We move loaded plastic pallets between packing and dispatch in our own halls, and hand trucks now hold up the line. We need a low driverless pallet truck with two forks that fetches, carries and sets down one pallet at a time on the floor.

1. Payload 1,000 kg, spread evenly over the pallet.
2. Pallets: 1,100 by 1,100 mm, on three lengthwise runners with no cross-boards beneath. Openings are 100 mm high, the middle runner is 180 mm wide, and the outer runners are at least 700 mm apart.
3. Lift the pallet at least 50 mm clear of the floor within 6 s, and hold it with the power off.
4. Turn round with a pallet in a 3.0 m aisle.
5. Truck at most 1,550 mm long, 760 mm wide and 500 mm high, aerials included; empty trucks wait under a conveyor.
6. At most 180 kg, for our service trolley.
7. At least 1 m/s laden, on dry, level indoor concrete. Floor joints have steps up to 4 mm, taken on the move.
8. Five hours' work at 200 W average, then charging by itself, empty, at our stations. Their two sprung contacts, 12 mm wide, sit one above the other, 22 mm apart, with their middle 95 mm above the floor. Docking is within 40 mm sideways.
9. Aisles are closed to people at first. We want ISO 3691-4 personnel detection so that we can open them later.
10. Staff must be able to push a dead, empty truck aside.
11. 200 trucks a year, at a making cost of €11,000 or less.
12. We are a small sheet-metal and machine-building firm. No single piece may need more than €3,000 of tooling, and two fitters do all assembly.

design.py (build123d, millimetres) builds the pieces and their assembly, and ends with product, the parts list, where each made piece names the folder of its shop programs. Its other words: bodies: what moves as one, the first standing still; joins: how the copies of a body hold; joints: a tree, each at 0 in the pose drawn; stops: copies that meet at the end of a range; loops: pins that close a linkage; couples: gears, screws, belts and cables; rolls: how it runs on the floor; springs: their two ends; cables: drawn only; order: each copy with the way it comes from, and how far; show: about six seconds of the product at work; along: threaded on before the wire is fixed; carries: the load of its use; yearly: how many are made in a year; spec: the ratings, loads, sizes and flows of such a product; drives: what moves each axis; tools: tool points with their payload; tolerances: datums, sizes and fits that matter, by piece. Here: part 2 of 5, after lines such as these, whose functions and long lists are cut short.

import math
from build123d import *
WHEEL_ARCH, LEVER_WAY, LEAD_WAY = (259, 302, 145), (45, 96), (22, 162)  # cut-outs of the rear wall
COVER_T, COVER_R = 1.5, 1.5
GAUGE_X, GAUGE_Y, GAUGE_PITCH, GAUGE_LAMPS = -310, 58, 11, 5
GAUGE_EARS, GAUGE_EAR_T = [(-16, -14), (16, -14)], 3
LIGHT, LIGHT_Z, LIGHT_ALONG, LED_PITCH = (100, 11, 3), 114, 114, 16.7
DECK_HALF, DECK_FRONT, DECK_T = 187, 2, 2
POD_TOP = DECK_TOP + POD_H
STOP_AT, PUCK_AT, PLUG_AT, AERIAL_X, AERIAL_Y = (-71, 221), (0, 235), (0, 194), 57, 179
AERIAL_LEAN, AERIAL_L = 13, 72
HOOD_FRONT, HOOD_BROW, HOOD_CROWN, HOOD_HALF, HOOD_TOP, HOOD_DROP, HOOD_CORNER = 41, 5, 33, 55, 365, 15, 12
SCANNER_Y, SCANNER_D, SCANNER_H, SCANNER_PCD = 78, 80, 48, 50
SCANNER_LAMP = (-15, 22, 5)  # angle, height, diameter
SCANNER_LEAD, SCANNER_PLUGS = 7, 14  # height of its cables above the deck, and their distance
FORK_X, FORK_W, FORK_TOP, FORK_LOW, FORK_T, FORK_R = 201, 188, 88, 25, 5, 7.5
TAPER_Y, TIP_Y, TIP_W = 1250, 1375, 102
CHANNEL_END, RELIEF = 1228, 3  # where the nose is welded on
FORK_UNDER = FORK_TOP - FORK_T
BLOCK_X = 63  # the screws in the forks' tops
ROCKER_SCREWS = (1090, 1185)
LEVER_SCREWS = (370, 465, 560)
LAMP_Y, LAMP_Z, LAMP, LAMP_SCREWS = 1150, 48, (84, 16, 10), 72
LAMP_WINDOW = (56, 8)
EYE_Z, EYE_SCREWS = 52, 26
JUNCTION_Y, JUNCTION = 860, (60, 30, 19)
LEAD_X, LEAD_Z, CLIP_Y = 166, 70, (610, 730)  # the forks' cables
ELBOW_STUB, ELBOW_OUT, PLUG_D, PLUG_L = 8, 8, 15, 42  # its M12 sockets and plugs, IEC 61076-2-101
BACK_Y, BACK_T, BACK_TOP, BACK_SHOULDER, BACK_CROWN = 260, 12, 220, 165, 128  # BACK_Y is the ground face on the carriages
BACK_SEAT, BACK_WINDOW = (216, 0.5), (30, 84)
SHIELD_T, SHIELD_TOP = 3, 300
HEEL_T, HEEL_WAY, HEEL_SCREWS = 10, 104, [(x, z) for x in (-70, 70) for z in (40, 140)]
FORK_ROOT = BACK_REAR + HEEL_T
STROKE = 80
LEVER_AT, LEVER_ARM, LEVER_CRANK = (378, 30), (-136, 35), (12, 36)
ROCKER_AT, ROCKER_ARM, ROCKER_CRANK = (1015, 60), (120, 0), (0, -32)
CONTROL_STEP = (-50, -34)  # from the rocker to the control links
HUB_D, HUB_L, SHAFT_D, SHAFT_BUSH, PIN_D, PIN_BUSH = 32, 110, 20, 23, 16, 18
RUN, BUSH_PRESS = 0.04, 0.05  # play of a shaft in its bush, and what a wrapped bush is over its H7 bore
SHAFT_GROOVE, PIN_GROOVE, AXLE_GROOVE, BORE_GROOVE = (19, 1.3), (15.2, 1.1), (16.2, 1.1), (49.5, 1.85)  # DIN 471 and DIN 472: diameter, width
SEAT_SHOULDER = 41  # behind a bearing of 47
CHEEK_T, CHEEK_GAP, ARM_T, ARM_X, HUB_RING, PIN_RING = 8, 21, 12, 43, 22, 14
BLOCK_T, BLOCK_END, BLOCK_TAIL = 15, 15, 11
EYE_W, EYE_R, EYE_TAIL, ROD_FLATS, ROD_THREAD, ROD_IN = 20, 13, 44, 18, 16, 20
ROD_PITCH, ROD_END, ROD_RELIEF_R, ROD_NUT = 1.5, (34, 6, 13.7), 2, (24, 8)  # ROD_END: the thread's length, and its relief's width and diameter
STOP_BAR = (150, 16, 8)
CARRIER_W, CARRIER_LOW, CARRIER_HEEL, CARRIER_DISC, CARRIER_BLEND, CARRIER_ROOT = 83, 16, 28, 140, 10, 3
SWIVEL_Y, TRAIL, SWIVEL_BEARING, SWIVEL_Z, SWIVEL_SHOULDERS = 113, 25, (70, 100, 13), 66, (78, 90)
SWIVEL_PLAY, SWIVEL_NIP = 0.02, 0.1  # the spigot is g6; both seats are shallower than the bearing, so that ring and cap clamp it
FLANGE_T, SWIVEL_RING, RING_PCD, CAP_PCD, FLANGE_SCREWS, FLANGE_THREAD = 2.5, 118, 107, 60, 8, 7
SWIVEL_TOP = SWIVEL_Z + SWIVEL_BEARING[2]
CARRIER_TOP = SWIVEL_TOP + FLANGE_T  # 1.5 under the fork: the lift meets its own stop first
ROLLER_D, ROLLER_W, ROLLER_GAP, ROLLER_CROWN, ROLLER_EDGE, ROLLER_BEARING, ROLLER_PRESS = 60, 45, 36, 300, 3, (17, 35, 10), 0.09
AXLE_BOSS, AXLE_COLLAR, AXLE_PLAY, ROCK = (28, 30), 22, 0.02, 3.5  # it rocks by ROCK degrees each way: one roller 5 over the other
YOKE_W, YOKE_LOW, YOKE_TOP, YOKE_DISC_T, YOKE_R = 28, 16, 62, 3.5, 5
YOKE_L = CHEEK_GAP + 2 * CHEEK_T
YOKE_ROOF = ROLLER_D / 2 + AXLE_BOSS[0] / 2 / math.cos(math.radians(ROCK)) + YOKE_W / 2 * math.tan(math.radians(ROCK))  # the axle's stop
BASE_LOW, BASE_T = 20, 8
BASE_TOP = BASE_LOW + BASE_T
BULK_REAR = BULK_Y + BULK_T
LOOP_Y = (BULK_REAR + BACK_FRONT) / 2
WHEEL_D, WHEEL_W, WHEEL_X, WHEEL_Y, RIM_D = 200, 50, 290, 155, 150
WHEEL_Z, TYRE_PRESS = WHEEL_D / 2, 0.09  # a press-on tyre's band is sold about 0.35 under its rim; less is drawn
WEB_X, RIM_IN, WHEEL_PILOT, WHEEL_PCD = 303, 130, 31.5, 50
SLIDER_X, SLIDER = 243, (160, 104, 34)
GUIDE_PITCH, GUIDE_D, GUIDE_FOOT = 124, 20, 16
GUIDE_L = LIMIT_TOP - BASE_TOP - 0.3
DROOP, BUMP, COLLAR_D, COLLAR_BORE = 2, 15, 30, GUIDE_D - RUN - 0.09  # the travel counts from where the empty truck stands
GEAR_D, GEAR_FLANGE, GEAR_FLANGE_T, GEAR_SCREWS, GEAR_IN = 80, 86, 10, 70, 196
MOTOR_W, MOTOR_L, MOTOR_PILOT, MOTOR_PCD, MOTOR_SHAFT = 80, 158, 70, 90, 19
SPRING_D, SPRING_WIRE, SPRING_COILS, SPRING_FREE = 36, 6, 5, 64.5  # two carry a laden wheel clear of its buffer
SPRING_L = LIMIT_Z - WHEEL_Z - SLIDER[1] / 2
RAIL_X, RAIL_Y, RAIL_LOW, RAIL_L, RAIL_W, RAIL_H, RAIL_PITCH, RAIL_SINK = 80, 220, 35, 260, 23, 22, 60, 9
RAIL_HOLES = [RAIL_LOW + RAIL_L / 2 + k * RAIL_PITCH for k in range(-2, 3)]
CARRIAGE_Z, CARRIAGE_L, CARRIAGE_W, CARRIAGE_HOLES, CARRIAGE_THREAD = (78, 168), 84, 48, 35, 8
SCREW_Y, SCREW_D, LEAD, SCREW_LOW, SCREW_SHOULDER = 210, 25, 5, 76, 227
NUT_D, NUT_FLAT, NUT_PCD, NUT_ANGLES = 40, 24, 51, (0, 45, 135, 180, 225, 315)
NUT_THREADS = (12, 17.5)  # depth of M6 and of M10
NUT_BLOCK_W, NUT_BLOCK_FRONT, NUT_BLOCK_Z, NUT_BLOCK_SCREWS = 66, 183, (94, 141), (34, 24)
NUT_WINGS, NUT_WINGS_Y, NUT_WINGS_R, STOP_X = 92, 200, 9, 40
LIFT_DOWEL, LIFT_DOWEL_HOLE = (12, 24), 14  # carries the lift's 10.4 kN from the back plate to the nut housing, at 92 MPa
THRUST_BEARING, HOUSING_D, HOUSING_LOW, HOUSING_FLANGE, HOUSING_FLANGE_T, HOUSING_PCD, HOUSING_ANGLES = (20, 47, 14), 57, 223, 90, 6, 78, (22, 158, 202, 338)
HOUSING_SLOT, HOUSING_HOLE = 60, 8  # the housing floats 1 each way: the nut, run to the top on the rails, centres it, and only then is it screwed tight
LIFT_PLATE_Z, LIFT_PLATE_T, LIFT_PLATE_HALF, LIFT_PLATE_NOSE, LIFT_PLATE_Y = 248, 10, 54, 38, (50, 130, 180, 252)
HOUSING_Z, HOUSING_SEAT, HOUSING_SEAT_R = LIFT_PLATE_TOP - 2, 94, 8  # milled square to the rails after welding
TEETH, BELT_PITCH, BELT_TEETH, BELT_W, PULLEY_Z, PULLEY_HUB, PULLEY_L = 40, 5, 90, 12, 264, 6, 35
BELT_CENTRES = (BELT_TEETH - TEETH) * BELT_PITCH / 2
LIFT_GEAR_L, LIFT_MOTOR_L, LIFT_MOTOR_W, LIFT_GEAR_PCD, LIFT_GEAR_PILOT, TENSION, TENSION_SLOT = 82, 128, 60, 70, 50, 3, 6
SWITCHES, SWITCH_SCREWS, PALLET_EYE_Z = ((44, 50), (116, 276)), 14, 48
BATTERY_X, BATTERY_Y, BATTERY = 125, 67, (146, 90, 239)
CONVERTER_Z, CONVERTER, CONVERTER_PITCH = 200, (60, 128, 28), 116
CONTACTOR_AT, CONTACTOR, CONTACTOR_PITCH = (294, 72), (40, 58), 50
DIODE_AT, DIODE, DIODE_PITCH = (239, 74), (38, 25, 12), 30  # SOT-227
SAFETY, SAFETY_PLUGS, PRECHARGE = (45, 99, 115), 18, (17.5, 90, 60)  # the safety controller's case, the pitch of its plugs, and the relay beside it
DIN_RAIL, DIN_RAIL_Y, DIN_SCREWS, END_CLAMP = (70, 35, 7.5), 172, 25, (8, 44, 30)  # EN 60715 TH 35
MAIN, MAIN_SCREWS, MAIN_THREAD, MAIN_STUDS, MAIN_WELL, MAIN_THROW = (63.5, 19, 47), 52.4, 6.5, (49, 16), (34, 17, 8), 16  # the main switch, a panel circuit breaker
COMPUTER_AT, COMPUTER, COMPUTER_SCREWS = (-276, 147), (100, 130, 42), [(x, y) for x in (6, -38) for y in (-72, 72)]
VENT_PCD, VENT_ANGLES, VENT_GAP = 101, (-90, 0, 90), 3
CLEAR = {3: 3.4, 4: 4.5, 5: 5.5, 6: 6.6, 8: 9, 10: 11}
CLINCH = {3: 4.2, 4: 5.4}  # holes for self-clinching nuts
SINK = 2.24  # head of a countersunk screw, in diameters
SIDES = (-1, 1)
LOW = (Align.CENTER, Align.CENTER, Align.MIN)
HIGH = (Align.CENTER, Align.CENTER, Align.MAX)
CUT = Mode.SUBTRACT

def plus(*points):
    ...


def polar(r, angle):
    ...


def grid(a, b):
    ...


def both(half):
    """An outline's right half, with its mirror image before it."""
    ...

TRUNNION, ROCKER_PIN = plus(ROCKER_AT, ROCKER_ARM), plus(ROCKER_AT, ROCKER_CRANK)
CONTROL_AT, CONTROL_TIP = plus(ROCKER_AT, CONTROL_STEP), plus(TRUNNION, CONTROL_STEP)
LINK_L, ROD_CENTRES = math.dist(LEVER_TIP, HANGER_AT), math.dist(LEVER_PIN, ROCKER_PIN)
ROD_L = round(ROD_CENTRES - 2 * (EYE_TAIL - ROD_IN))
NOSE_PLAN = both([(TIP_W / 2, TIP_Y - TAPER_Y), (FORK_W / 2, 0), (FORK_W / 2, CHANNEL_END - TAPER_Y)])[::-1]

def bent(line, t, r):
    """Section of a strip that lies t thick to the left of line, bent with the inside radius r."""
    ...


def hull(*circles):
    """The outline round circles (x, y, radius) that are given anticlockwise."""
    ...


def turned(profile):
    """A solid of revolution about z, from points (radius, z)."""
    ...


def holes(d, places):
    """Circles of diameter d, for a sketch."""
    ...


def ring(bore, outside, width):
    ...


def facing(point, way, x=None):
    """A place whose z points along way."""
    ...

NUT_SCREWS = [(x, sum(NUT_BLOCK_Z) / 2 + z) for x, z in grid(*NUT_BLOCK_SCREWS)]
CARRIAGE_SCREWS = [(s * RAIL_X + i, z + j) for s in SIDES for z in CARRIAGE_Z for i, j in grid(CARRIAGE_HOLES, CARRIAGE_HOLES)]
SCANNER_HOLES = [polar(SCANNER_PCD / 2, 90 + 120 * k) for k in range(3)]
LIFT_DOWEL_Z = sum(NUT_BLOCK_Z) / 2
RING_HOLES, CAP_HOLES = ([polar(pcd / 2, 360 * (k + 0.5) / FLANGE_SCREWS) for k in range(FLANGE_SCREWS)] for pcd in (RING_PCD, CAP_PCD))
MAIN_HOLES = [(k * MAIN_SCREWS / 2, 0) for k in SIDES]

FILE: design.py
def make_guide_shaft():
    r, foot, top = (GUIDE_D - RUN) / 2, (GUIDE_FOOT - RUN) / 2, GUIDE_L
    return turned([(0, 1 - BASE_T), (foot - 1, 1 - BASE_T), (foot, 2 - BASE_T), (foot, 0), (r - 0.5, 0), (r, 0.5), (r, top - 1), (r - 1, top), (0, top)])


def make_droop_collar():
    with BuildPart() as collar:
        with BuildSketch():
            Circle(COLLAR_D / 2)
            Circle(COLLAR_BORE / 2, mode=CUT)
        extrude(amount=WHEEL_Z - SLIDER[1] / 2 - DROOP - BASE_TOP)
    return collar.part


def make_wheel_spring():
    return ring(SPRING_D - 2 * SPRING_WIRE, SPRING_D, SPRING_L)


# Lift

def make_bearing_housing():
    """z = 0 is the flange's underside."""
    low, seat, r = HOUSING_LOW - HOUSING_Z, SCREW_SHOULDER - HOUSING_Z, THRUST_BEARING[1] / 2
    groove, top = seat + 2 * THRUST_BEARING[2], HOUSING_FLANGE_T
    with BuildPart() as housing:
        add(turned([(SEAT_SHOULDER / 2, low), (HOUSING_D / 2 - 0.5, low), (HOUSING_D / 2, low + 0.5), (HOUSING_D / 2, 0), (HOUSING_FLANGE / 2, 0), (HOUSING_FLANGE / 2, top), (r + 0.5, top), (r, top - 0.5),
                    (r, groove + BORE_GROOVE[1]), (BORE_GROOVE[0] / 2, groove + BORE_GROOVE[1]), (BORE_GROOVE[0] / 2, groove), (r, groove), (r, seat), (SEAT_SHOULDER / 2, seat)]))
        with Locations(*[polar(HOUSING_PCD / 2, a) for a in HOUSING_ANGLES]):
            Hole(HOUSING_HOLE / 2)
    return housing.part


def make_nut_housing():
    """On the screw's axis; z = 0 lies on the nut's flange. Its wings land on the bulkhead's ledges."""
    high, rear = NUT_BLOCK_Z[1] - NUT_BLOCK_Z[0], BACK_Y - SCREW_Y
    with BuildPart() as block:
        with Locations((0, rear)):
            Box(NUT_WINGS, BACK_Y - NUT_BLOCK_FRONT, high, align=(Align.CENTER, Align.MAX, Align.MIN))
        with BuildSketch():  # room for the drive motors
            with Locations(*[(s * NUT_BLOCK_W, NUT_WINGS_Y - SCREW_Y) for s in SIDES]):
                RectangleRounded(NUT_BLOCK_W, NUT_BLOCK_W, NUT_WINGS_R, align=(Align.CENTER, Align.MAX))
        extrude(amount=high, mode=CUT)
        Hole(NUT_D / 2)
        chamfer(block.edges().filter_by(GeomType.CIRCLE).group_by(SortBy.RADIUS)[-1].sort_by(Axis.Z)[0], 0.5)
        with Locations(*[polar(NUT_PCD / 2, a) for a in NUT_ANGLES]):
            Cylinder(3, NUT_THREADS[0], align=LOW, mode=CUT)
        with BuildSketch(Plane.XZ.offset(-rear)):
            add(holes(10, [(x, z - NUT_BLOCK_Z[0]) for x, z in NUT_SCREWS]))
        extrude(amount=NUT_THREADS[1], mode=CUT)
        with BuildSketch(Plane.XZ.offset(-rear)):
            add(holes(LIFT_DOWEL[0], [(0, high / 2)]))
        extrude(amount=LIFT_DOWEL_HOLE, mode=CUT)
    return block.part


def make_top_buffer():
    return ring(NUT_D + 2, HOUSING_D - 2, HOUSING_LOW - NUT_BLOCK_Z[1] - STROKE)


# Fork frame: each fork is welded to a heel plate and screwed to the back plate, so that no weld pulls its ground face

def make_back_plate():
    """Its rear face is z = 0."""
    half = FORK_X + FORK_W / 2
    with BuildPart() as plate:
        with BuildSketch() as outline:
            Polygon(*both([(half, FORK_LOW), (half, BACK_SHOULDER), (BACK_CROWN, BACK_SHOULDER), (BACK_CROWN, BACK_TOP)]), align=None)
            fillet(outline.vertices().group_by(Axis.Y)[1], 10)
            with Locations(*[(s * FORK_X, FORK_LOW) for s in SIDES]):  # the levers pass here
                RectangleRounded(LEVER_WAY[0], 2 * (FORK_UNDER - 1 - FORK_LOW), 3, mode=CUT)
            with Locations((0, FORK_LOW)):  # for the pallet sensor, and the grease gun
                RectangleRounded(BACK_WINDOW[0], 2 * (BACK_WINDOW[1] - FORK_LOW), 10, mode=CUT)
            add(holes(12, [(s * LEAD_X, LEAD_Z) for s in SIDES]), mode=CUT)  # M12 x 1.5, for the loops' sockets
            add(holes(10, [(s * FORK_X + x, z) for s in SIDES for x, z in HEEL_SCREWS]), mode=CUT)
            add(holes(CLEAR[6], CARRIAGE_SCREWS), mode=CUT)
            add(holes(CLEAR[10], NUT_SCREWS), mode=CUT)
            add(holes(LIFT_DOWEL[0], [(0, LIFT_DOWEL_Z)]), mode=CUT)
        extrude(amount=BACK_T)
        with Locations((0, 0, BACK_T)):  # seat of the carriages and the nut housing
            Box(BACK_SEAT[0], 2 * BACK_TOP, BACK_SEAT[1], align=HIGH, mode=CUT)
    return plate.part


def make_lift_shield():
    """Stands flush with the back plate's front, under 4 behind the cover, and keeps the carriages' opening shut over the whole stroke."""
    with BuildPart() as shield:
        with BuildSketch() as outline:
            Polygon(*both([(BACK_CROWN, z) for z in (BACK_TOP, SHIELD_TOP)]), align=None)
            fillet(outline.vertices().group_by(Axis.Y)[-1], 10)
        extrude(amount=SHIELD_T)
    return shield.part


def make_heel_plate():
    with BuildPart() as plate:
        with BuildSketch() as outline:
            Polygon(*both([(FORK_W / 2, FORK_LOW), (FORK_W / 2, BACK_SHOULDER)]), align=None)
            fillet(outline.vertices().group_by(Axis.Y)[-1], 10)
            with Locations((0, FORK_LOW)):  # for the lever and the cable
                RectangleRounded(HEEL_WAY, 2 * (FORK_UNDER - 1 - FORK_LOW), 5, mode=CUT)
        extrude(amount=HEEL_T)
        with Locations(*[(x, z, HEEL_T) for x, z in HEEL_SCREWS]):
            CounterSinkHole(CLEAR[10] / 2, SINK * 5, counter_sink_angle=90)
    return plate.part


def make_fork():
    half = FORK_W / 2
    with BuildPart() as fork:
        with BuildSketch(Plane.XZ.offset(-FORK_ROOT)):
            add(bent([(half, FORK_LOW), (half, FORK_TOP), (-half, FORK_TOP), (-half, FORK_LOW)], FORK_T, FORK_R))
        extrude(amount=FORK_ROOT - CHANNEL_END)
        with BuildSketch(Plane.XY.offset(FORK_UNDER)) as tip:
            neck = half - FORK_T - FORK_R - 1
            Polygon(*both([(neck, CHANNEL_END), (neck, CHANNEL_END + RELIEF), (half, CHANNEL_END + RELIEF), (half, TAPER_Y), (TIP_W / 2, TIP_Y)]), align=None)
            fillet(tip.vertices().filter_by_position(Axis.Y, TAPER_Y, TIP_Y), FORK_T + FORK_R)
        extrude(amount=FORK_T)
        with Locations(*[(s * BLOCK_X, y, FORK_TOP) for s in SIDES for y in LEVER_SCREWS + ROCKER_SCREWS]):
            CounterSinkHole(CLEAR[6] / 2, SINK * 3, counter_sink_angle=90)
        with BuildSketch(Plane.YZ):
            with Locations((LAMP_Y, LAMP_Z)):
                SlotOverall(*LAMP_WINDOW)
        extrude(amount=half, both=True, mode=CUT)
        with Locations(*[facing((s * half, LAMP_Y + k * LAMP_SCREWS / 2, LAMP_Z), (s, 0, 0)) for s in SIDES for k in SIDES]):
            CounterSinkHole(CLEAR[3] / 2, SINK * 1.5, FORK_T, 90)
    return fork.part


def make_fork_nose():
    with BuildPart() as nose:
        with BuildSketch(Plane.XY.offset(FORK_LOW)):
            add(bent(NOSE_PLAN, FORK_T, FORK_R))
        extrude(amount=FORK_UNDER - FORK_LOW)
        with Locations(facing((0, TIP_Y - TAPER_Y, EYE_Z), (0, 1, 0))):
            Hole(6.5, FORK_T)
        with Locations(*[facing((k * EYE_SCREWS / 2, TIP_Y - TAPER_Y, EYE_Z), (0, 1, 0)) for k in SIDES]):
            CounterSinkHole(CLEAR[3] / 2, SINK * 1.5, FORK_T, 90)
    return nose.part


def make_stop_bar():
    """Takes the pull of the rod from the pivot blocks."""
    with BuildPart() as bar:
        Box(*STOP_BAR, align=HIGH)
    return bar.part


# Linkage

def pivot_block(outline, screws, bores):
    with BuildPart() as block:
        with BuildSketch():
            add(outline)
            for d, place in bores:
                add(holes(d, [place]), mode=CUT)
        extrude(amount=BLOCK_T / 2, both=True)
        with Locations(*[(y, FORK_UNDER) for y in screws]):
            Cylinder(3, 13, rotation=(90, 0, 0), align=LOW, mode=CUT)
    return block.part


def make_lever_block():
    front, rear = LEVER_SCREWS[0] - BLOCK_END, LEVER_SCREWS[-1] + BLOCK_END
    outline = hull((*LEVER_AT, 18), (rear - 2, FORK_UNDER - 28, 2), (rear - 1, FORK_UNDER - 1, 1), (front + 1, FORK_UNDER - 1, 1))
    return pivot_block(outline, LEVER_SCREWS, [(SHAFT_D, LEVER_AT)])


def make_rocker_block():
    """Its tail passes over the trunnion and the swivelling rollers."""
    front, rear = CONTROL_AT[0] - BLOCK_END, ROCKER_SCREWS[-1] + BLOCK_END
    with BuildSketch() as outline:
        add(hull((*CONTROL_AT, PIN_RING), (ROCKER_SCREWS[0], FORK_UNDER - 25, 10), (ROCKER_SCREWS[0] + 2 * BLOCK_END, FORK_UNDER - 1, 1), (front + 1, FORK_UNDER - 1, 1)))
        with Locations((rear, FORK_UNDER)):
            RectangleRounded(rear - ROCKER_SCREWS[0], BLOCK_TAIL, 1, align=Align.MAX)
    return pivot_block(outline.sketch, ROCKER_SCREWS, [(SHAFT_D, ROCKER_AT), (PIN_D, CONTROL_AT)])


def make_pivot_hub():
    r, bore, half = HUB_D / 2, SHAFT_BUSH / 2, HUB_L / 2
    return turned([(bore, 0.5 - half), (bore + 0.5, -half), (r, -half), (r, half), (bore + 0.5, half), (bore, half - 0.5)])


def hub_plate(outline, t, d, places):
    """A plate that is welded onto a pivot hub; those that pass torque through the hub ring it, with a 5 mm fillet all round."""
    with BuildPart() as plate:
        with BuildSketch():
            add(outline)
            Circle(HUB_D / 2, mode=CUT)
            add(holes(d, places), mode=CUT)
        extrude(amount=t / 2, both=True)
    return plate.part


def make_lever_cheek():
    return hub_plate(hull((-24, 3, 3), (24, 3, 3), (*LEVER_CRANK, 14), (*LEVER_ARM, 14)), CHEEK_T, PIN_D, [LEVER_CRANK, LEVER_ARM])


def make_crank_cheek():
    return hub_plate(hull((0, 0, HUB_RING), (*ROCKER_CRANK, PIN_RING)), CHEEK_T, PIN_D, [ROCKER_CRANK])


def make_rocker_arm():
    return hub_plate(hull((0, 0, HUB_RING), (*ROCKER_ARM, PIN_RING)), ARM_T, PIN_BUSH, [ROCKER_ARM])


def link(length, r, t):
    with BuildPart() as bar:
        with BuildSketch():
            with Locations((0, 0), (length, 0)):
                Circle(r)
            Rectangle(length, 18, align=(Align.MIN, Align.CENTER))
            add(holes(PIN_BUSH, [(0, 0), (length, 0)]), mode=CUT)
        extrude(amount=t / 2, both=True)
    return bar.part


def make_control_link():
    return link(ROCKER_ARM[0], PIN_RING, ARM_T)


def make_lift_link():
    return link(LINK_L, EYE_R, EYE_W)


def make_rod_eye():
    with BuildPart() as eye:
        with BuildSketch():
            add(hull((0, 0, EYE_R), (EYE_TAIL - 1, 1 - EYE_R, 1), (EYE_TAIL - 1, EYE_R - 1, 1)))
            Circle(PIN_BUSH / 2, mode=CUT)
        extrude(amount=EYE_W / 2, both=True)
        with BuildSketch(Plane.YZ.offset(EYE_TAIL)):
            Circle(ROD_THREAD / 2)
        extrude(amount=-ROD_IN - 5, mode=CUT)
    return eye.part


def make_left_hand_eye():
    """Two notches mark its left-hand thread."""
    with BuildPart() as eye:
        add(make_rod_eye())
        with Locations(*[(EYE_R + 1, s * (EYE_R + 3)) for s in SIDES]):
            Cylinder(5, EYE_W, mode=CUT)
    return eye.part


def make_pull_rod():
    """Hexagon bar with a right-hand and a left-hand thread: turned in place, it sets the fork's tip by 1.9 a flat."""
    half, m, root = ROD_L / 2, ROD_THREAD / 2, ROD_END[2] / 2
    thread, shoulder = half - ROD_END[0], half - ROD_END[0] - ROD_END[1]
    with BuildPart() as rod:
        with BuildSketch():
            RegularPolygon(ROD_FLATS / 2, 6, major_radius=False)
        extrude(amount=half, both=True)
        with BuildSketch(Plane.XZ) as waste:
            Polygon((root, shoulder), (ROD_FLATS, shoulder), (ROD_FLATS, thread), (root, thread), align=None)
            fillet(waste.vertices().group_by(Axis.X)[0], ROD_RELIEF_R)
            Polygon((m, thread - ROD_RELIEF_R), (ROD_FLATS, thread - ROD_RELIEF_R), (ROD_FLATS, half), (m - ROD_PITCH, half), (m, half - ROD_PITCH), align=None)
            mirror(about=Plane.XZ)
        revolve(axis=Axis.Z, mode=CUT)
    return rod.part


def grooved_pin(d, between, groove, width, play=RUN):
    """A pin with a DIN 471 groove at each end, between apart."""
    r, g, half = (d - play) / 2, groove / 2, between / 2
    end = [(r, half), (g, half), (g, half + width), (r, half + width), (r, half + 2.5), (r - 0.5, half + 3), (0, half + 3)]
    return turned([(x, -z) for x, z in end[::-1]] + end)


PIN_GRIP, SHAFT_GRIP = CHEEK_GAP + 2 * CHEEK_T + 1, 2 * BLOCK_X + BLOCK_T + 1
AXLE_GRIP = ROLLER_GAP + 2 * ROLLER_W + 0.3
LEG_GRIP, STUB_GRIP = 2 * (ARM_X + ARM_T) + 1, BLOCK_X + BLOCK_T / 2 - ARM_X + 1.5


def make_link_pin():
    return grooved_pin(PIN_D, PIN_GRIP, *PIN_GROOVE)


def make_pivot_shaft():
    return grooved_pin(SHAFT_D, SHAFT_GRIP, *SHAFT_GROOVE)


def make_roller_axle():
    """Rocks on a pin through its middle, so that both rollers carry alike."""
    with BuildPart() as beam:
        add(grooved_pin(ROLLER_BEARING[0], AXLE_GRIP, *AXLE_GROOVE, AXLE_PLAY))
        Cylinder(AXLE_COLLAR / 2, ROLLER_GAP)
        Cylinder(AXLE_BOSS[0] / 2, AXLE_BOSS[1])
        with GridLocations(2 * EYE_W, 0, 2, 1):  # flats, between the yoke's lugs
            Box(EYE_W, AXLE_BOSS[0], ROLLER_GAP, mode=CUT)
        Cylinder(PIN_BUSH / 2, EYE_W, rotation=(0, 90, 0), mode=CUT)
    return beam.part


def make_leg_pin():
    return grooved_pin(PIN_D, LEG_GRIP, *PIN_GROOVE)


def make_stub_pin():
    return grooved_pin(PIN_D, STUB_GRIP, *PIN_GROOVE)


def make_castor_carrier():
    """The origin lies on its trunnion, ahead of the circle that the rollers sweep; its arm reaches over them to the swivel."""
    under, seat, top = (z - TRUNNION[1] for z in (SWIVEL_Z + SWIVEL_NIP, SWIVEL_TOP, CARRIER_TOP))
    front, foot, rear = CONTROL_STEP[0] - PIN_RING, CONTROL_STEP[1] - PIN_RING, SWIVEL_Y + CARRIER_DISC
    r, lip = SWIVEL_BEARING[1] / 2, SWIVEL_SHOULDERS[1] / 2
    with BuildPart() as block:
        with BuildSketch(Plane.YZ) as side:
            Polygon((front, foot), (front + 2 * PIN_RING, foot), (front + 2 * PIN_RING, -CARRIER_LOW), (CARRIER_HEEL, -CARRIER_LOW), (CARRIER_HEEL, under), (rear, under), (rear, top), (front, top), align=None)
            fillet(side.vertices().sort_by_distance((CARRIER_HEEL, under, 0))[0], CARRIER_ROOT)
        extrude(amount=CARRIER_DISC, both=True)
        with BuildSketch(Plane.XY.offset(foot)) as plan:
            with Locations((0, SWIVEL_Y)):
                Rectangle(CARRIER_W, SWIVEL_Y - front, align=(Align.CENTER, Align.MAX))
                Circle(CARRIER_DISC / 2)
            fillet(plan.vertices().group_by(Axis.Y)[1], CARRIER_BLEND)
        extrude(amount=top - foot, mode=Mode.INTERSECT)
        with Locations((0, SWIVEL_Y)):
            add(turned([(0, under), (r + 0.5, under), (r, under + 0.5), (r, seat), (lip, seat), (lip, top), (0, top)]), mode=CUT)
            with Locations(*[(x, y, under) for x, y in RING_HOLES]):
                Cylinder(1.5, FLANGE_THREAD, align=LOW, mode=CUT)
        with Locations((0, 0, 0), (0, *CONTROL_STEP)):
            Cylinder(PIN_D / 2, CARRIER_W, rotation=(0, 90, 0), mode=CUT)
    return block.part

def make_castor_yoke():
    """On the swivel's axis; z = 0 is the floor."""
    spigot, disc, under, top = (SWIVEL_BEARING[0] - SWIVEL_PLAY) / 2, SWIVEL_SHOULDERS[0] / 2, SWIVEL_Z - YOKE_DISC_T, SWIVEL_TOP - SWIVEL_NIP
    with BuildPart() as yoke:
        with BuildSketch(Plane.XY.offset(YOKE_LOW)):
            with Locations((0, TRAIL)):
                RectangleRounded(YOKE_W, YOKE_L, YOKE_R)
        extrude(amount=under - YOKE_LOW)
        with Locations((0, 0, YOKE_TOP)):  # the rear lug passes under the swivel ring
            add(ring(2 * disc, SWIVEL_RING, YOKE_DISC_T), mode=CUT)
        add(turned([(0, under), (disc, under), (disc, SWIVEL_Z), (spigot, SWIVEL_Z), (spigot, top - 0.5), (spigot - 0.5, top), (0, top)]))
        with Locations((0, TRAIL, YOKE_ROOF)):
            Box(YOKE_W, CHEEK_GAP, YOKE_ROOF, align=HIGH, mode=CUT)
        with Locations((0, TRAIL, ROLLER_D / 2)):
            Cylinder(PIN_D / 2, YOKE_L, rotation=(90, 0, 0), mode=CUT)
        with Locations(*[(x, y, top) for x, y in CAP_HOLES]):
            Cylinder(1.5, FLANGE_THREAD, align=HIGH, mode=CUT)
    return yoke.part


def swivel_flange(outside, screws, bore=0):
    """Clamps one ring of the swivel bearing, which lies on z = 0."""
    with BuildPart() as flange:
        Cylinder(outside / 2, FLANGE_T, align=LOW)
        if bore:
            Hole(bore / 2)
        with Locations(*[(x, y, FLANGE_T) for x, y in screws]):
            CounterSinkHole(CLEAR[3] / 2, SINK * 1.5, counter_sink_angle=90)
    return flange.part


def make_swivel_ring():
    return swivel_flange(SWIVEL_RING, RING_HOLES, SWIVEL_SHOULDERS[1])


def make_swivel_cap():
    return swivel_flange(SWIVEL_SHOULDERS[0], CAP_HOLES)


# Bought: fasteners, bushes and bearings

def screw(d, length, head, socket):
    """The head is a profile from the shank outward; z = 0 bears on the work."""
    top = head[-1][1]
    with BuildPart() as body:
        add(turned([(0, -length), (0.4 * d, -length), (d / 2, 0.1 * d - length), *head, (0, top)]))
        with BuildSketch(Plane.XY.offset(top)):
            RegularPolygon(socket / 2, 6, major_radius=False)
        extrude(amount=-0.35 * d, mode=CUT)
    return body.part


def make_cap_screw(d, length):  # ISO 4762
    r = {3: 5.5, 4: 7, 5: 8.5, 6: 10, 10: 16}[d] / 2
    return screw(d, length, [(d / 2, 0), (r, 0), (r, 0.9 * d), (r - 0.1 * d, d)], {3: 2.5, 4: 3, 5: 4, 6: 5, 10: 8}[d])


def make_button_screw(d, length):  # ISO 7380
    r, k = 0.95 * d, 0.55 * d
    return screw(d, length, [(d / 2, 0), (r, 0), (r, 0.15 * k), (0.9 * r, 0.4 * k), (0.42 * r, k)], {3: 2, 4: 2.5, 5: 3}[d])


def make_sunk_screw(d, length):  # ISO 10642
    return screw(d, length, [(d / 2, (1 - SINK) * d / 2), (SINK * d / 2, 0)], {3: 2, 6: 4, 10: 6}[d])


def make_hex_bolt(d, length):  # ISO 4017
    flats, high = {5: (8, 3.5), 6: (10, 4)}[d]
    with BuildPart() as bolt:
        add(turned([(0, -length), (d / 2 - 0.6, -length), (d / 2, 0.6 - length), (d / 2, 0), (0, 0)]))
        with BuildSketch():
            RegularPolygon(flats / 2, 6, major_radius=False)
        extrude(amount=high)
    return bolt.part


def make_tapping_screw():  # 2.9 x 9.5
    return screw(2.9, 9.5, [(1.45, 0), (2.8, 0), (2.8, 1.2), (1.8, 2.2)], 2)


def make_dowel(d, length):  # ISO 2338
    r, c = d / 2, d / 10
    return turned([(0, 0), (r - c, 0), (r, c), (r, length - c), (r - c, length), (0, length)])


def make_set_screw():  # ISO 4026 M4 x 10
    return screw(4, 10, [(2, 0)], 2)


def make_nut(d, flats, high):
    with BuildPart() as nut:
        with BuildSketch():
            RegularPolygon(flats / 2, 6, major_radius=False)
            Circle(d / 2, mode=CUT)
        extrude(amount=high)
    return nut.part


def make_lock_nut():  # ISO 10511 M4
    with BuildPart() as nut:
        add(make_nut(4, 7, 3.2))
        add(turned([(2, 3.2), (3.3, 3.2), (3.3, 4.4), (2.8, 5), (2, 5)]))
    return nut.part


def make_stud(length):  # self-clinching, M4
    return turned([(0, 0), (2, 0), (2, length - 0.5), (1.55, length), (0, length)])


def make_clinch_nut(d):
    shank, body = CLINCH[d] / 2, {3: 6.3, 4: 7.9}[d] / 2
    return turned([(d / 2, -0.9), (shank, -0.9), (shank, 0), (body, 0), (body, d / 2), (d / 2, d / 2)])


def make_shaft_circlip(groove, t, back):  # DIN 471, at its mean width and without its lugs
    with BuildPart() as clip:
        with BuildSketch():
            Circle(groove / 2 + 0.8 * back)
            Circle(groove / 2, mode=CUT)
            Rectangle(groove / 10, groove, align=(Align.CENTER, Align.MAX), mode=CUT)
        extrude(amount=t)
    return clip.part


def make_bore_circlip(groove, t, lug, back, hole, gap):  # DIN 472
    outer, out = groove / 2, gap / 2 + hole
    reach = outer - lug + hole
    turn = math.asin(out / reach)
    with BuildPart() as clip:
        with BuildSketch() as flat:
            Circle(outer + back)
            with Locations((0, -0.2 * back)):
                Circle(outer - 0.8 * back, mode=CUT)
            with Locations(Rot(0, 0, math.degrees(turn)) * Pos(-gap / 4, -outer)):
                Rectangle(2 * hole + gap / 2, 2 * lug)
            mirror(about=Plane.YZ)
            Circle(outer, mode=Mode.INTERSECT)
            Rectangle(gap, 2 * outer, align=(Align.CENTER, Align.MAX), mode=CUT)
            fillet(flat.vertices(), 0.2 * back)
            add(holes(hole, [(s * out, -reach * math.cos(turn)) for s in SIDES]), mode=CUT)
        extrude(amount=t)
    return clip.part


def make_flanged_bush():  # 16 x 18 x 12; z = 0 is under the flange
    bore, r = PIN_D / 2, (PIN_BUSH + BUSH_PRESS) / 2
    return turned([(bore, -11), (r, -11), (r, 0), (12, 0), (12, 1), (bore, 1)])


def make_inner_ring(bore, outside, width):
    return ring(bore, bore + 0.32 * (outside - bore), width)


def make_outer_ring(bore, outside, width):
    """With its balls and seals, which lie a little below the faces."""
    r0, r1, r2 = bore / 2 + 0.16 * (outside - bore) + 0.05, outside / 2 - 0.14 * (outside - bore), outside / 2
    return turned([(r0, 0.3), (r1, 0.3), (r1, 0), (r2, 0), (r2, width), (r1, width), (r1, width - 0.3), (r0, width - 0.3)])


SWIVEL_RACE, SWIVEL_TRACK, SWIVEL_SEAL, SWIVEL_EDGE = 42.1, 3.5, 0.05, 0.6  # radius of the rollers' circle, depth of their V, half the gap between the rings, chamfer


def swivel_race(seat, side):
    """A ring of the crossed roller bearing: the outer has the rollers' V, and the inner their row, as one ridge."""
    r, c, width = SWIVEL_RACE + side * SWIVEL_SEAL, side * SWIVEL_EDGE, SWIVEL_BEARING[2]
    return turned([(r, 0), (seat - c, 0), (seat, SWIVEL_EDGE), (seat, width - SWIVEL_EDGE), (seat - c, width), (r, width),
                   (r, width / 2 + SWIVEL_TRACK), (r + SWIVEL_TRACK, width / 2), (r, width / 2 - SWIVEL_TRACK)][::side])


def make_swivel_outer():
    return swivel_race(SWIVEL_BEARING[1] / 2, 1)


def make_swivel_inner():
    return swivel_race(SWIVEL_BEARING[0] / 2, -1)


def make_key():  # DIN 6885 A 5 x 5 x 18, lying along z
    with BuildPart() as key:
        with BuildSketch(Plane.YZ):
            SlotOverall(18, 5, rotation=90)
        extrude(amount=5)
    return key.part


def make_pad(d, high, stud=None):
    with BuildPart() as pad:
        Cylinder(d / 2, high, align=LOW)
        fillet(pad.edges().sort_by(Axis.Z)[-1], d / 10)
        if stud:
            Cylinder(stud[0] / 2, stud[1], align=HIGH)
    return pad.part


# Bought: wheels, motors, gearboxes, screw, rails and belt

def make_tyre():
    with BuildPart() as tyre:
        add(ring(RIM_D - TYRE_PRESS, WHEEL_D, WHEEL_W))
        fillet(tyre.edges().filter_by(GeomType.CIRCLE).group_by(SortBy.RADIUS)[-1], 5)
    return tyre.part


def make_load_roller():
    """Its tread is a little crowned, so that it swivels with little scrub."""
    bore, rim = ROLLER_BEARING[1] / 2 - 2, ROLLER_D / 2 - ROLLER_CROWN + math.sqrt(ROLLER_CROWN ** 2 - ROLLER_W ** 2 / 4)
    with BuildPart() as roller:
        with BuildSketch(Plane.XZ) as section:
            with BuildLine():
                Polyline((rim, ROLLER_W), (bore, ROLLER_W), (bore, 0), (rim, 0))
                ThreePointArc((rim, 0), (ROLLER_D / 2, ROLLER_W / 2), (rim, ROLLER_W))
            make_face()
            fillet(section.vertices().group_by(Axis.X)[-1], ROLLER_EDGE)
        revolve(axis=Axis.Z)
        with Locations((0, 0, 0), (0, 0, ROLLER_W - ROLLER_BEARING[2])):
            Cylinder((ROLLER_BEARING[1] - ROLLER_PRESS) / 2, ROLLER_BEARING[2], align=LOW, mode=CUT)
    return roller.part


def make_servo_case(w, length, pilot, pcd, hole, shaft):
    """Flange at z = 0, body below, with brake and encoder in its rear third; the plugs stand toward +y."""
    with BuildPart() as case:
        with BuildSketch() as body:
            Rectangle(w, w)
            chamfer(body.vertices(), 0.33 * w)
        extrude(amount=-length)
        with BuildSketch():
            RectangleRounded(w, w, 4)
            with PolarLocations(pcd / 2, 4, 45):
                Circle(hole / 2, mode=CUT)
        extrude(amount=-8)
        Cylinder(pilot / 2, 3, align=LOW)
        with Locations((0, w / 2, 12 - length), (0, w / 2, 34 - length)):
            Box(22, 24, 16)
        with Locations((0, 0, 3)):
            Cylinder(shaft / 2 + 0.05, 0.7 * length, align=HIGH, mode=CUT)
    return case.part


SHAFT_KEYS = {14: (5, 9), 19: (6, 12)}  # DIN 6885: width, and the key's top from the axis


def make_servo_shaft(length, shaft, out):
    wide, top = SHAFT_KEYS[shaft]
    with BuildPart() as rotor:
        add(turned([(0, 3.1 - 0.7 * length), (shaft / 2, 3.1 - 0.7 * length), (shaft / 2, out - 1), (shaft / 2 - 1, out), (0, out)]))
        with BuildSketch(Plane.YZ):
            with Locations((0, out / 2 + 3)):
                SlotOverall(out - 12, wide, rotation=90)
        extrude(amount=top)
    return rotor.part


def make_gear_input(shaft, out):
    """Keyed hub and sun wheel; z = 0 is the motor's flange."""
    wide, top = SHAFT_KEYS[shaft]
    with BuildPart() as hub:
        add(turned([(shaft / 2, 8), (shaft / 2 + 6, 8), (shaft / 2 + 6, out + 4), (6, out + 4), (6, out + 20), (0, out + 20), (0, out), (shaft / 2, out)]))
        Box(top + 0.3, wide, out - 1, align=(Align.MIN, Align.CENTER, Align.MIN), mode=CUT)
    return hub.part


GEAR_SEAT, GEAR_OUT = SLIDER_X - SLIDER[2] / 2 - GEAR_IN, WEB_X - GEAR_IN
MOTOR_HOLES, LIFT_MOTOR_HOLES = ([polar(pcd / 2, 45 + 90 * k) for k in range(4)] for pcd in (MOTOR_PCD, 70))
LIFT_GEAR_HOLES = [polar(LIFT_GEAR_PCD / 2, 45 + 90 * k) for k in range(4)]
WHEEL_HOLES = [polar(WHEEL_PCD / 2, 60 * k) for k in range(6)]


def make_wheel_gear_housing():
    """z = 0 is the motor's flange."""
    with BuildPart() as housing:
        with BuildSketch():
            RectangleRounded(MOTOR_W, MOTOR_W, 4)
        extrude(amount=GEAR_SEAT - GEAR_FLANGE_T)
        with BuildSketch(Plane.XY.offset(GEAR_SEAT)):
            RectangleRounded(GEAR_FLANGE, GEAR_FLANGE, 4)
            add(holes(6, grid(GEAR_SCREWS, GEAR_SCREWS)), mode=CUT)
        extrude(amount=-GEAR_FLANGE_T)
        Cylinder((GEAR_D - RUN) / 2, GEAR_OUT - 7, align=LOW)
        add(turned([(0, 0), (MOTOR_PILOT / 2, 0), (MOTOR_PILOT / 2, 4), (MOTOR_SHAFT / 2 + 6.05, 4), (MOTOR_SHAFT / 2 + 6.05, 55.5), (31.55, 55.5), (31.55, GEAR_OUT), (0, GEAR_OUT)]), mode=CUT)
        with Locations(*MOTOR_HOLES):
            Cylinder(2.5, 11, align=LOW, mode=CUT)
    return housing.part


def make_wheel_gear_output():
    pilot = (WHEEL_PILOT - RUN) / 2
    with BuildPart() as flange:
        add(turned([(0, 55.6), (31.5, 55.6), (31.5, GEAR_OUT), (pilot, GEAR_OUT), (pilot, GEAR_OUT + 6), (0, GEAR_OUT + 6)]))
        with Locations(*[(x, y, GEAR_OUT) for x, y in WHEEL_HOLES]):
            Cylinder(3, 12, align=HIGH, mode=CUT)
    return flange.part


def make_lift_gear_housing():
    with BuildPart() as housing:
        with BuildSketch():
            RectangleRounded(LIFT_MOTOR_W, LIFT_MOTOR_W, 4)
        extrude(amount=24)
        Cylinder(LIFT_MOTOR_W / 2 - 0.2, LIFT_GEAR_L, align=LOW)
        with BuildSketch(Plane.XY.offset(LIFT_GEAR_L)):
            RectangleRounded(LIFT_MOTOR_W, LIFT_MOTOR_W, 4)
        extrude(amount=-12)
        Cylinder(LIFT_GEAR_PILOT / 2, LIFT_GEAR_L + 3, align=LOW)
        add(turned([(0, 0), (25, 0), (25, 4), (13.05, 4), (13.05, 50.5), (8.55, 50.5), (8.55, LIFT_GEAR_L + 3), (0, LIFT_GEAR_L + 3)]), mode=CUT)
        with Locations(*LIFT_MOTOR_HOLES):
            Cylinder(2, 10, align=LOW, mode=CUT)
        with Locations(*[(x, y, LIFT_GEAR_L) for x, y in LIFT_GEAR_HOLES]):
            Cylinder(2.5, 10, align=HIGH, mode=CUT)
    return housing.part


KEY_Z = PULLEY_Z + 17  # the middle of both keys


def make_lift_gear_output():
    key = KEY_Z - LIFT_PLATE_Z + LIFT_GEAR_L
    with BuildPart() as shaft:
        add(turned([(0, 50.6), (8.5, 50.6), (8.5, LIFT_GEAR_L + 5), (7, LIFT_GEAR_L + 5), (7, key + 12), (0, key + 12)]))
        with Locations((4, 0, key)):
            add(make_key(), mode=CUT)
    return shaft.part


def make_ball_screw():
    """z = 0 is the shoulder under its bearings; the ball thread is drawn plain."""
    low, neck, top = SCREW_LOW - SCREW_SHOULDER, PULLEY_Z - SCREW_SHOULDER, PULLEY_Z + PULLEY_L - SCREW_SHOULDER - 2
    with BuildPart() as shaft:
        add(turned([(0, low), (SCREW_D / 2 - 1, low), (SCREW_D / 2, low + 1), (SCREW_D / 2, 0), (10, 0), (10, neck), (7, neck), (7, top), (0, top)]))
        with Locations((4, 0, KEY_Z - SCREW_SHOULDER)):
            add(make_key(), mode=CUT)
    return shaft.part


def make_ball_nut():
    with BuildPart() as nut:
        with BuildSketch():
            Circle(31)
            Rectangle(62, 2 * NUT_FLAT, mode=Mode.INTERSECT)
            add(holes(CLEAR[6], [polar(NUT_PCD / 2, a) for a in NUT_ANGLES]), mode=CUT)
        extrude(amount=-10)
        Cylinder((NUT_D - RUN) / 2, 41, align=LOW)
        Hole(SCREW_D / 2)
        with Locations(facing((0, NUT_FLAT, -5), (0, 1, 0))):  # grease port
            Cylinder(3, 7.5, align=HIGH, mode=CUT)
    return nut.part


def make_bearing_nut():  # M20 x 1
    with BuildPart() as nut:
        add(turned([(10, 0), (14, 0), (16, 2), (16, 8), (10, 8)]))
        with PolarLocations(16, 4):
            Box(4, 4, 16, mode=CUT)
    return nut.part


def rail_bar(length, play):
    w, waist, h = RAIL_W / 2 + play, 8.3 + play, RAIL_H
    with BuildPart(mode=Mode.PRIVATE) as bar:
        with BuildSketch(Plane.YZ):
            Polygon(*both([(w, -play), (w, 10), (waist, 13), (waist, 15), (w, 17.5), (w, h - 1 + play), (w - 1, h + play)]), align=None)
        extrude(amount=length / 2, both=True)
    return bar.part


def make_rail():
    with BuildPart() as rail:
        add(rail_bar(RAIL_L, 0))
        with Locations((0, 0, RAIL_H)):
            with GridLocations(RAIL_PITCH, 0, len(RAIL_HOLES), 1):
                CounterBoreHole(3.5, 5.5, RAIL_SINK)
    return rail.part


def make_rail_carriage():
    high = BACK_Y - RAIL_Y
    with BuildPart() as carriage:
        with Locations((0, 0, 5.5)):
            Box(58, CARRIAGE_W, high - 5.5, align=LOW)
            Box(CARRIAGE_L, CARRIAGE_W - 1.5, high - 7, align=LOW)
        add(rail_bar(CARRIAGE_L, 0.15), mode=CUT)
        with Locations((0, 0, high)):
            with GridLocations(CARRIAGE_HOLES, CARRIAGE_HOLES, 2, 2):
                Cylinder(3, CARRIAGE_THREAD, align=HIGH, mode=CUT)
    return carriage.part


PITCH_R = TEETH * BELT_PITCH / (2 * math.pi)


def make_pulley():  # HTD 5M
    tip = PITCH_R - 0.572
    with BuildSketch() as groove:
        Polygon((0.3, 1.63), (-2.16, 1.53), (-2.16, -1.53), (0.3, -1.63), align=None)
        fillet(groove.vertices().sort_by(Axis.X)[:2], 1.48)
    with BuildPart() as pulley:
        with BuildSketch(Plane.XY.offset(PULLEY_HUB)):
            Circle(tip)
            with PolarLocations(tip, TEETH, 180 / TEETH):
                add(groove.sketch, mode=CUT)
        extrude(amount=PULLEY_L - PULLEY_HUB)
        with Locations((0, 0, PULLEY_HUB), (0, 0, PULLEY_L - 1.5)):
            Cylinder(35, 1.5, align=LOW)
        Cylinder(18, PULLEY_HUB, align=LOW)
        Hole(7)
        Box(9.3, 5, PULLEY_L, align=(Align.MIN, Align.CENTER, Align.MIN), mode=CUT)
        with Locations(facing((0, 0, PULLEY_HUB / 2), (0, -1, 0))):
            Cylinder(2, 18, align=LOW, mode=CUT)
    return pulley.part


def make_belt():
    """Round two equal pulleys, the first at the origin and the second along x."""
    def point(s, h):
        far, s = divmod(s, BELT_CENTRES + math.pi * PITCH_R)
        x, y = (s, PITCH_R + h) if s < BELT_CENTRES else plus((BELT_CENTRES, 0), polar(PITCH_R + h, 90 - math.degrees((s - BELT_CENTRES) / PITCH_R)))
        return (BELT_CENTRES - x, -y) if far else (x, y)
    tooth = [(-1.8, -0.57), (-1.3, -1.9), (-0.6, -2.5), (0.6, -2.5), (1.3, -1.9), (1.8, -0.57)]
    with BuildPart() as belt:
        with BuildSketch():
            with Locations((BELT_CENTRES / 2, 0)):
                SlotCenterToCenter(BELT_CENTRES, 2 * (PITCH_R + 1.17))
            Polygon(*[point((k + 0.5) * BELT_PITCH + u, h) for k in range(BELT_TEETH) for u, h in tooth][::-1], align=None, mode=CUT)
        extrude(amount=BELT_W / 2, both=True)
    return belt.part


# Bought: electrics

def make_battery():
    with BuildPart() as pack:
        Box(*BATTERY, align=LOW)
        fillet(pack.edges().filter_by(Axis.Y).group_by(Axis.Z)[-1], 3)
        with Locations(*[(x, 25, BATTERY[2]) for x in (-15, 15)]):  # shrouded terminals
            Box(20, 22, 16, align=LOW)
        with Locations((0, -3, BATTERY[2])):  # its own breaker, for work with the deck off
            Box(30, 19, 4, align=LOW)
            Box(8, 12, 9, align=LOW)
        with Locations((-45, 25, BATTERY[2])):  # data socket
            Cylinder(6, 6, align=LOW)
    return pack.part


def make_panel_unit(pitch, width, deep, plugs):
    with BuildPart() as unit:
        with BuildSketch():
            RectangleRounded(width, pitch + 12, 3)
            add(holes(CLEAR[4], [(0, k * pitch / 2) for k in SIDES]), mode=CUT)
        extrude(amount=3)
        Box(width, pitch - 12, deep - 8, align=LOW)
        with Locations((0, 0, deep - 8)):
            with GridLocations(0, (pitch - 12) / plugs, 1, plugs):
                Box(width - 8, (pitch - 12) / plugs - 6, 8, align=LOW)
    return unit.part


def unit_foot(length, width, pitch):
    """A unit's base, with a screw hole at each end."""
    with BuildPart(mode=Mode.PRIVATE) as foot:
        with BuildSketch():
            RectangleRounded(length, width, 3)
            add(holes(CLEAR[4], [(k * pitch / 2, 0) for k in SIDES]), mode=CUT)
        extrude(amount=3)
    return foot.part


def make_converter():
    with BuildPart() as case:
        add(unit_foot(CONVERTER[1], CONVERTER[0], CONVERTER_PITCH), rotation=(0, 0, 90))
        Box(CONVERTER[0], CONVERTER_PITCH - 12, CONVERTER[2], align=LOW)
    return case.part


def make_contactor():
    d, high = CONTACTOR
    with BuildPart() as case:
        add(unit_foot(CONTACTOR_PITCH + 10, 16, CONTACTOR_PITCH))
        Cylinder(d / 2, high - 12, align=LOW)
        with GridLocations(18, 0, 2, 1):  # main studs under their boots
            Cylinder(6, high, align=LOW)
    return case.part


def make_main_switch():
    """z = 0 lies on the back of its panel."""
    with BuildPart() as case:
        Box(*MAIN, align=HIGH)
        Box(*MAIN_WELL, align=HIGH, mode=CUT)
        with Locations(*MAIN_HOLES):
            Cylinder(1.5, MAIN_THREAD, align=HIGH, mode=CUT)
        with Locations((0, 0, -MAIN[2])):
            with GridLocations(MAIN_STUDS[0], 0, 2, 1):  # studs under their boots
                Cylinder(6, MAIN_STUDS[1], align=HIGH)
    return case.part


def make_main_rocker():
    """Switched on."""
    with BuildPart() as rocker:
        with BuildSketch(Plane.XZ):
            Polygon((-15, -2), (15, -2), (14, 7), (0, 3), (-15, 3), align=None)
        extrude(amount=MAIN_WELL[1] / 2 - 0.1, both=True)
    return rocker.part


def make_charge_diode():
    with BuildPart() as case:
        add(unit_foot(*DIODE[:2], DIODE_PITCH))
        Box(DIODE_PITCH - 9, *DIODE[1:], align=LOW)
    return case.part


def make_din_rail():
    length, width, high = DIN_RAIL
    with BuildPart() as rail:
        with BuildSketch(Plane.YZ):
            add(bent(both([(13.5, 0), (13.5, high - 1), (width / 2, high - 1)]), 1, 0.8))
        extrude(amount=length / 2, both=True)
        with GridLocations(DIN_SCREWS, 0, 2, 1):
            Hole(CLEAR[4] / 2)
    return rail.part


def make_rail_unit(size, plugs=0):
    """A case whose foot hooks over a DIN rail's lips; z = 0 is under the rail."""
    with BuildPart() as case:
        with Locations((0, 0, DIN_RAIL[2] - 4)):
            Box(*size[:2], size[2] + 4 - 8 * bool(plugs), align=LOW)
        with Locations((0, 0, DIN_RAIL[2])):
            Box(size[0], DIN_RAIL[1], 1, align=HIGH, mode=CUT)
            Box(size[0], DIN_RAIL[1] - 4, 4, align=HIGH, mode=CUT)
        if plugs:
            with Locations((0, 0, DIN_RAIL[2] + size[2])):
                with GridLocations(0, SAFETY_PLUGS, 1, plugs):
                    Box(2 * size[0] / 3, SAFETY_PLUGS - 6, 8, align=HIGH)
    return case.part


def make_computer():
    with BuildPart() as case:
        with BuildSketch():
            RectangleRounded(COMPUTER[0], COMPUTER[1] + 26, 3)
            add(holes(CLEAR[4], COMPUTER_SCREWS), mode=CUT)
        extrude(amount=2)
        Box(*COMPUTER, align=LOW)
        with Locations((0, 0, COMPUTER[2])):  # cooling fins
            with GridLocations(10, 0, 9, 1):
                Box(6, COMPUTER[1], 6, align=HIGH, mode=CUT)
    return case.part


def make_scanner_base():
    with BuildPart() as base:
        Cylinder(SCANNER_D / 2, 8, align=LOW)
        with Locations(*SCANNER_HOLES):
            Cylinder(1.5, 7, align=LOW, mode=CUT)
        with Locations((0, SCANNER_D / 2 - 4, 0)):  # plugs: Ethernet, and supply with the safety outputs
            Box(2 * SCANNER_PLUGS, 25, 8, align=(Align.CENTER, Align.MIN, Align.MIN))
        with Locations(*[(s * SCANNER_PLUGS / 2, SCANNER_D / 2 + 12, SCANNER_LEAD) for s in SIDES]):
            Cylinder(4.5, 22, rotation=(90, 0, 0))
    return base.part


def make_scanner_lamp():
    angle, z, d = SCANNER_LAMP
    with BuildPart() as lamp:
        with Locations(facing((*polar(SCANNER_D / 2 - 1, angle), z), (*polar(1, angle), 0))):
            Cylinder(d / 2, 3)
    return lamp.part


def make_scanner_window():
    lamp = make_scanner_lamp()
    with BuildPart() as window:
        add(turned([(0, 8), (SCANNER_D / 2, 8), (SCANNER_D / 2 - 1, SCANNER_H - 6), (0, SCANNER_H - 6)]))
        add(lamp, mode=CUT)
    return window.part


def make_scanner_cap():
    return turned([(0, SCANNER_H - 6), (SCANNER_D / 2, SCANNER_H - 6), (SCANNER_D / 2, SCANNER_H - 2), (SCANNER_D / 2 - 2, SCANNER_H), (0, SCANNER_H)])


def make_aerial():
    """A paddle on a knuckle, leaning toward +x, with a 1/4-36 bulkhead stud."""
    with BuildPart() as aerial:
        Cylinder(6.5, 12, align=LOW)
        Cylinder(6.35 / 2, 10, align=HIGH)
        with Locations((0, 0, 14)):
            Cylinder(7.5, 9, rotation=(90, 0, 0))
        with BuildSketch(Pos(0, 0, 14) * Rot(0, AERIAL_LEAN, 0) * Rot(90, 0, 0)):
            with Locations((0, AERIAL_L / 2 + 1)):
                RectangleRounded(17, AERIAL_L - 2, 4)
        extrude(amount=3.5, both=True)
    return aerial.part


def make_puck_aerial():
    with BuildPart() as puck:
        Cylinder(20, 22, align=LOW)
        fillet(puck.edges().sort_by(Axis.Z)[-1], 7)
        Cylinder(6, 12, align=HIGH)
    return puck.part


def make_aerial_plug():
    """A right-angle SMA plug on its bulkhead socket."""
    with BuildPart() as plug:
        Cylinder(6.35 / 2, 10, align=HIGH)
        with BuildSketch():
            RegularPolygon(6, 6)
        extrude(amount=5)
        with Locations((0, 0, 9)):
            Cylinder(5, 24, rotation=(0, 90, 0))
            Cylinder(2.5, 30, rotation=(0, 90, 0), align=LOW)
    return plug.part


def make_status_bar():
    with BuildPart() as bar:
        Box(2 * AERIAL_X - 14, 12, HOOD_TOP + 2 - POD_TOP, align=LOW)
        fillet(bar.edges().group_by(Axis.Z)[-1], 3)
    return bar.part


def make_charge_gauge():
    with BuildPart() as gauge:
        Box(GAUGE_PITCH * GAUGE_LAMPS, 14, 8, align=HIGH)
        with GridLocations(GAUGE_PITCH, 0, GAUGE_LAMPS, 1):
            Cylinder(3, COVER_T + 2.5, align=LOW)
        fillet(gauge.edges().group_by(Axis.Z)[-1], 2)
        with Locations(*GAUGE_EARS):
            Box(12, 16, GAUGE_EAR_T, align=HIGH)
            Hole(2.15)
    return gauge.part


def make_corner_light():
    with BuildPart() as strip:
        Box(*LIGHT, align=LOW)
        with Locations((0, 0, LIGHT[2])):
            with GridLocations(LED_PITCH, 0, 6, 1):
                Box(5, 5, 1, align=LOW)
    return strip.part


def make_fork_light():
    """A potted lamp for the inside of a fork's wall, which is z = 0."""
    with BuildPart() as box:
        Box(*LAMP, align=HIGH)
        with GridLocations(LAMP_SCREWS, 0, 2, 1):
            Cylinder(1.5, 8.5, align=HIGH, mode=CUT)
        with BuildSketch():
            SlotOverall(LAMP_WINDOW[0] - 1, LAMP_WINDOW[1] - 1)
        extrude(amount=FORK_T - 0.5)
    return box.part


def make_junction_box():
    with BuildPart() as box:
        Box(*JUNCTION, align=HIGH)
        fillet(box.edges().filter_by(Axis.Z), 3)
    return box.part


def make_cable_clip():
    with BuildPart() as clip:
        Box(19, 19, 3, align=HIGH)
        Box(10, 8, FORK_UNDER - LEAD_Z + 5, align=HIGH)
        with Locations((0, 0, LEAD_Z - FORK_UNDER)):
            Cylinder(2.7, 8, rotation=(90, 0, 0), mode=CUT)
    return clip.part


def make_loop_socket():
    """Its M12 x 1.5 stub is screwed in; the elbow is then turned, and its M12 x 1 outlet points along x."""
    high = LOOP_Y - BULK_REAR
    with BuildPart() as elbow:
        Cylinder(6, ELBOW_STUB, align=HIGH)
        with BuildSketch():
            RegularPolygon(8.5, 6, major_radius=False)
        extrude(amount=4)
        with BuildSketch():
            RectangleRounded(14, 14, 4)
        extrude(amount=high + 7)
        with Locations(facing((0, 0, high), (1, 0, 0))):
            Cylinder(6, 2 * ELBOW_OUT, align=LOW)
    return elbow.part


def make_loop_plug():
    r = PLUG_D / 2
    return turned([(6, 0), (r, 0), (r, 14), (r - 0.5, 14), (r - 0.5, PLUG_L - 2), (r - 1.5, PLUG_L), (0, PLUG_L), (0, ELBOW_OUT), (6, ELBOW_OUT)])


def make_grommet():  # for a hole of 8 in a panel of 2
    return turned([(2.3, -1.5), (5.5, -1.5), (5.5, 0), (4, 0), (4, DECK_T), (5.5, DECK_T), (5.5, DECK_T + 1.5), (2.3, DECK_T + 1.5)])


def make_photo_sensor():
    with BuildPart() as sensor:
        Box(EYE_SCREWS + 8, 20, 16, align=HIGH)
        Cylinder(6, 3, align=LOW)
        with GridLocations(EYE_SCREWS, 0, 2, 1):
            Hole(1.5)
    return sensor.part


def make_end_switch():
    with BuildPart() as switch:
        Box(18, 30, 18, align=LOW)
        with GridLocations(0, SWITCH_SCREWS, 1, 2):
            Hole(CLEAR[3] / 2)
    return switch.part


def make_fan_frame():
    with BuildPart() as frame:
        with BuildSketch(Rot(0, 0, 45)):
            RectangleRounded(80, 80, 4)
            Circle(38.2, mode=CUT)
            with PolarLocations(VENT_PCD / 2, 4, 45):
                Circle(2.15, mode=CUT)
        extrude(amount=-15)
        with BuildSketch(Plane.XY.offset(-15)):
            Circle(17)
            Rectangle(78, 3)
            Rectangle(3, 78)
        extrude(amount=2)
    return frame.part


def make_fan_rotor():
    with BuildPart() as rotor:
        with Locations((0, 0, -1)):
            Cylinder(17, 12, align=HIGH)
        with Locations((0, 0, -6.5)):
            with PolarLocations(25, 7):
                Box(22, 14, 1, rotation=(35, 0, 0))
    return rotor.part


def make_speaker():
    with BuildPart() as speaker:
        with BuildSketch(Rot(0, 0, 45)):
            RectangleRounded(80, 80, 4)
            with PolarLocations(VENT_PCD / 2, 4, 45):
                Circle(2.15, mode=CUT)
        extrude(amount=-15)
        with Locations((0, 0, -15)):
            Cylinder(22, 7, align=HIGH)
        add(turned([(0, 0), (0, -8), (10, -11), (36, 0)]), mode=CUT)
    return speaker.part


# Bought: grease nipple, stop button, key switch and push buttons, from their data sheets

GREASE_NIPPLE_D = 6  # thread, major diameter
GREASE_NIPPLE_DEEP = 5.5  # length of the thread
GREASE_NIPPLE_AF = 9  # hexagon, across flats
GREASE_NIPPLE_BODY = 8  # height of the hexagon
GREASE_NIPPLE_ANGLE = 45  # the head's lean from the thread's axis
GREASE_NIPPLE_Z = 4.5  # height at which the head's axis leaves the thread's
GREASE_NIPPLE_OUT = 5.0  # along the head's axis to its foot
GREASE_NIPPLE_HEAD = 6.5  # diameter of the head's bead, which the coupler grips
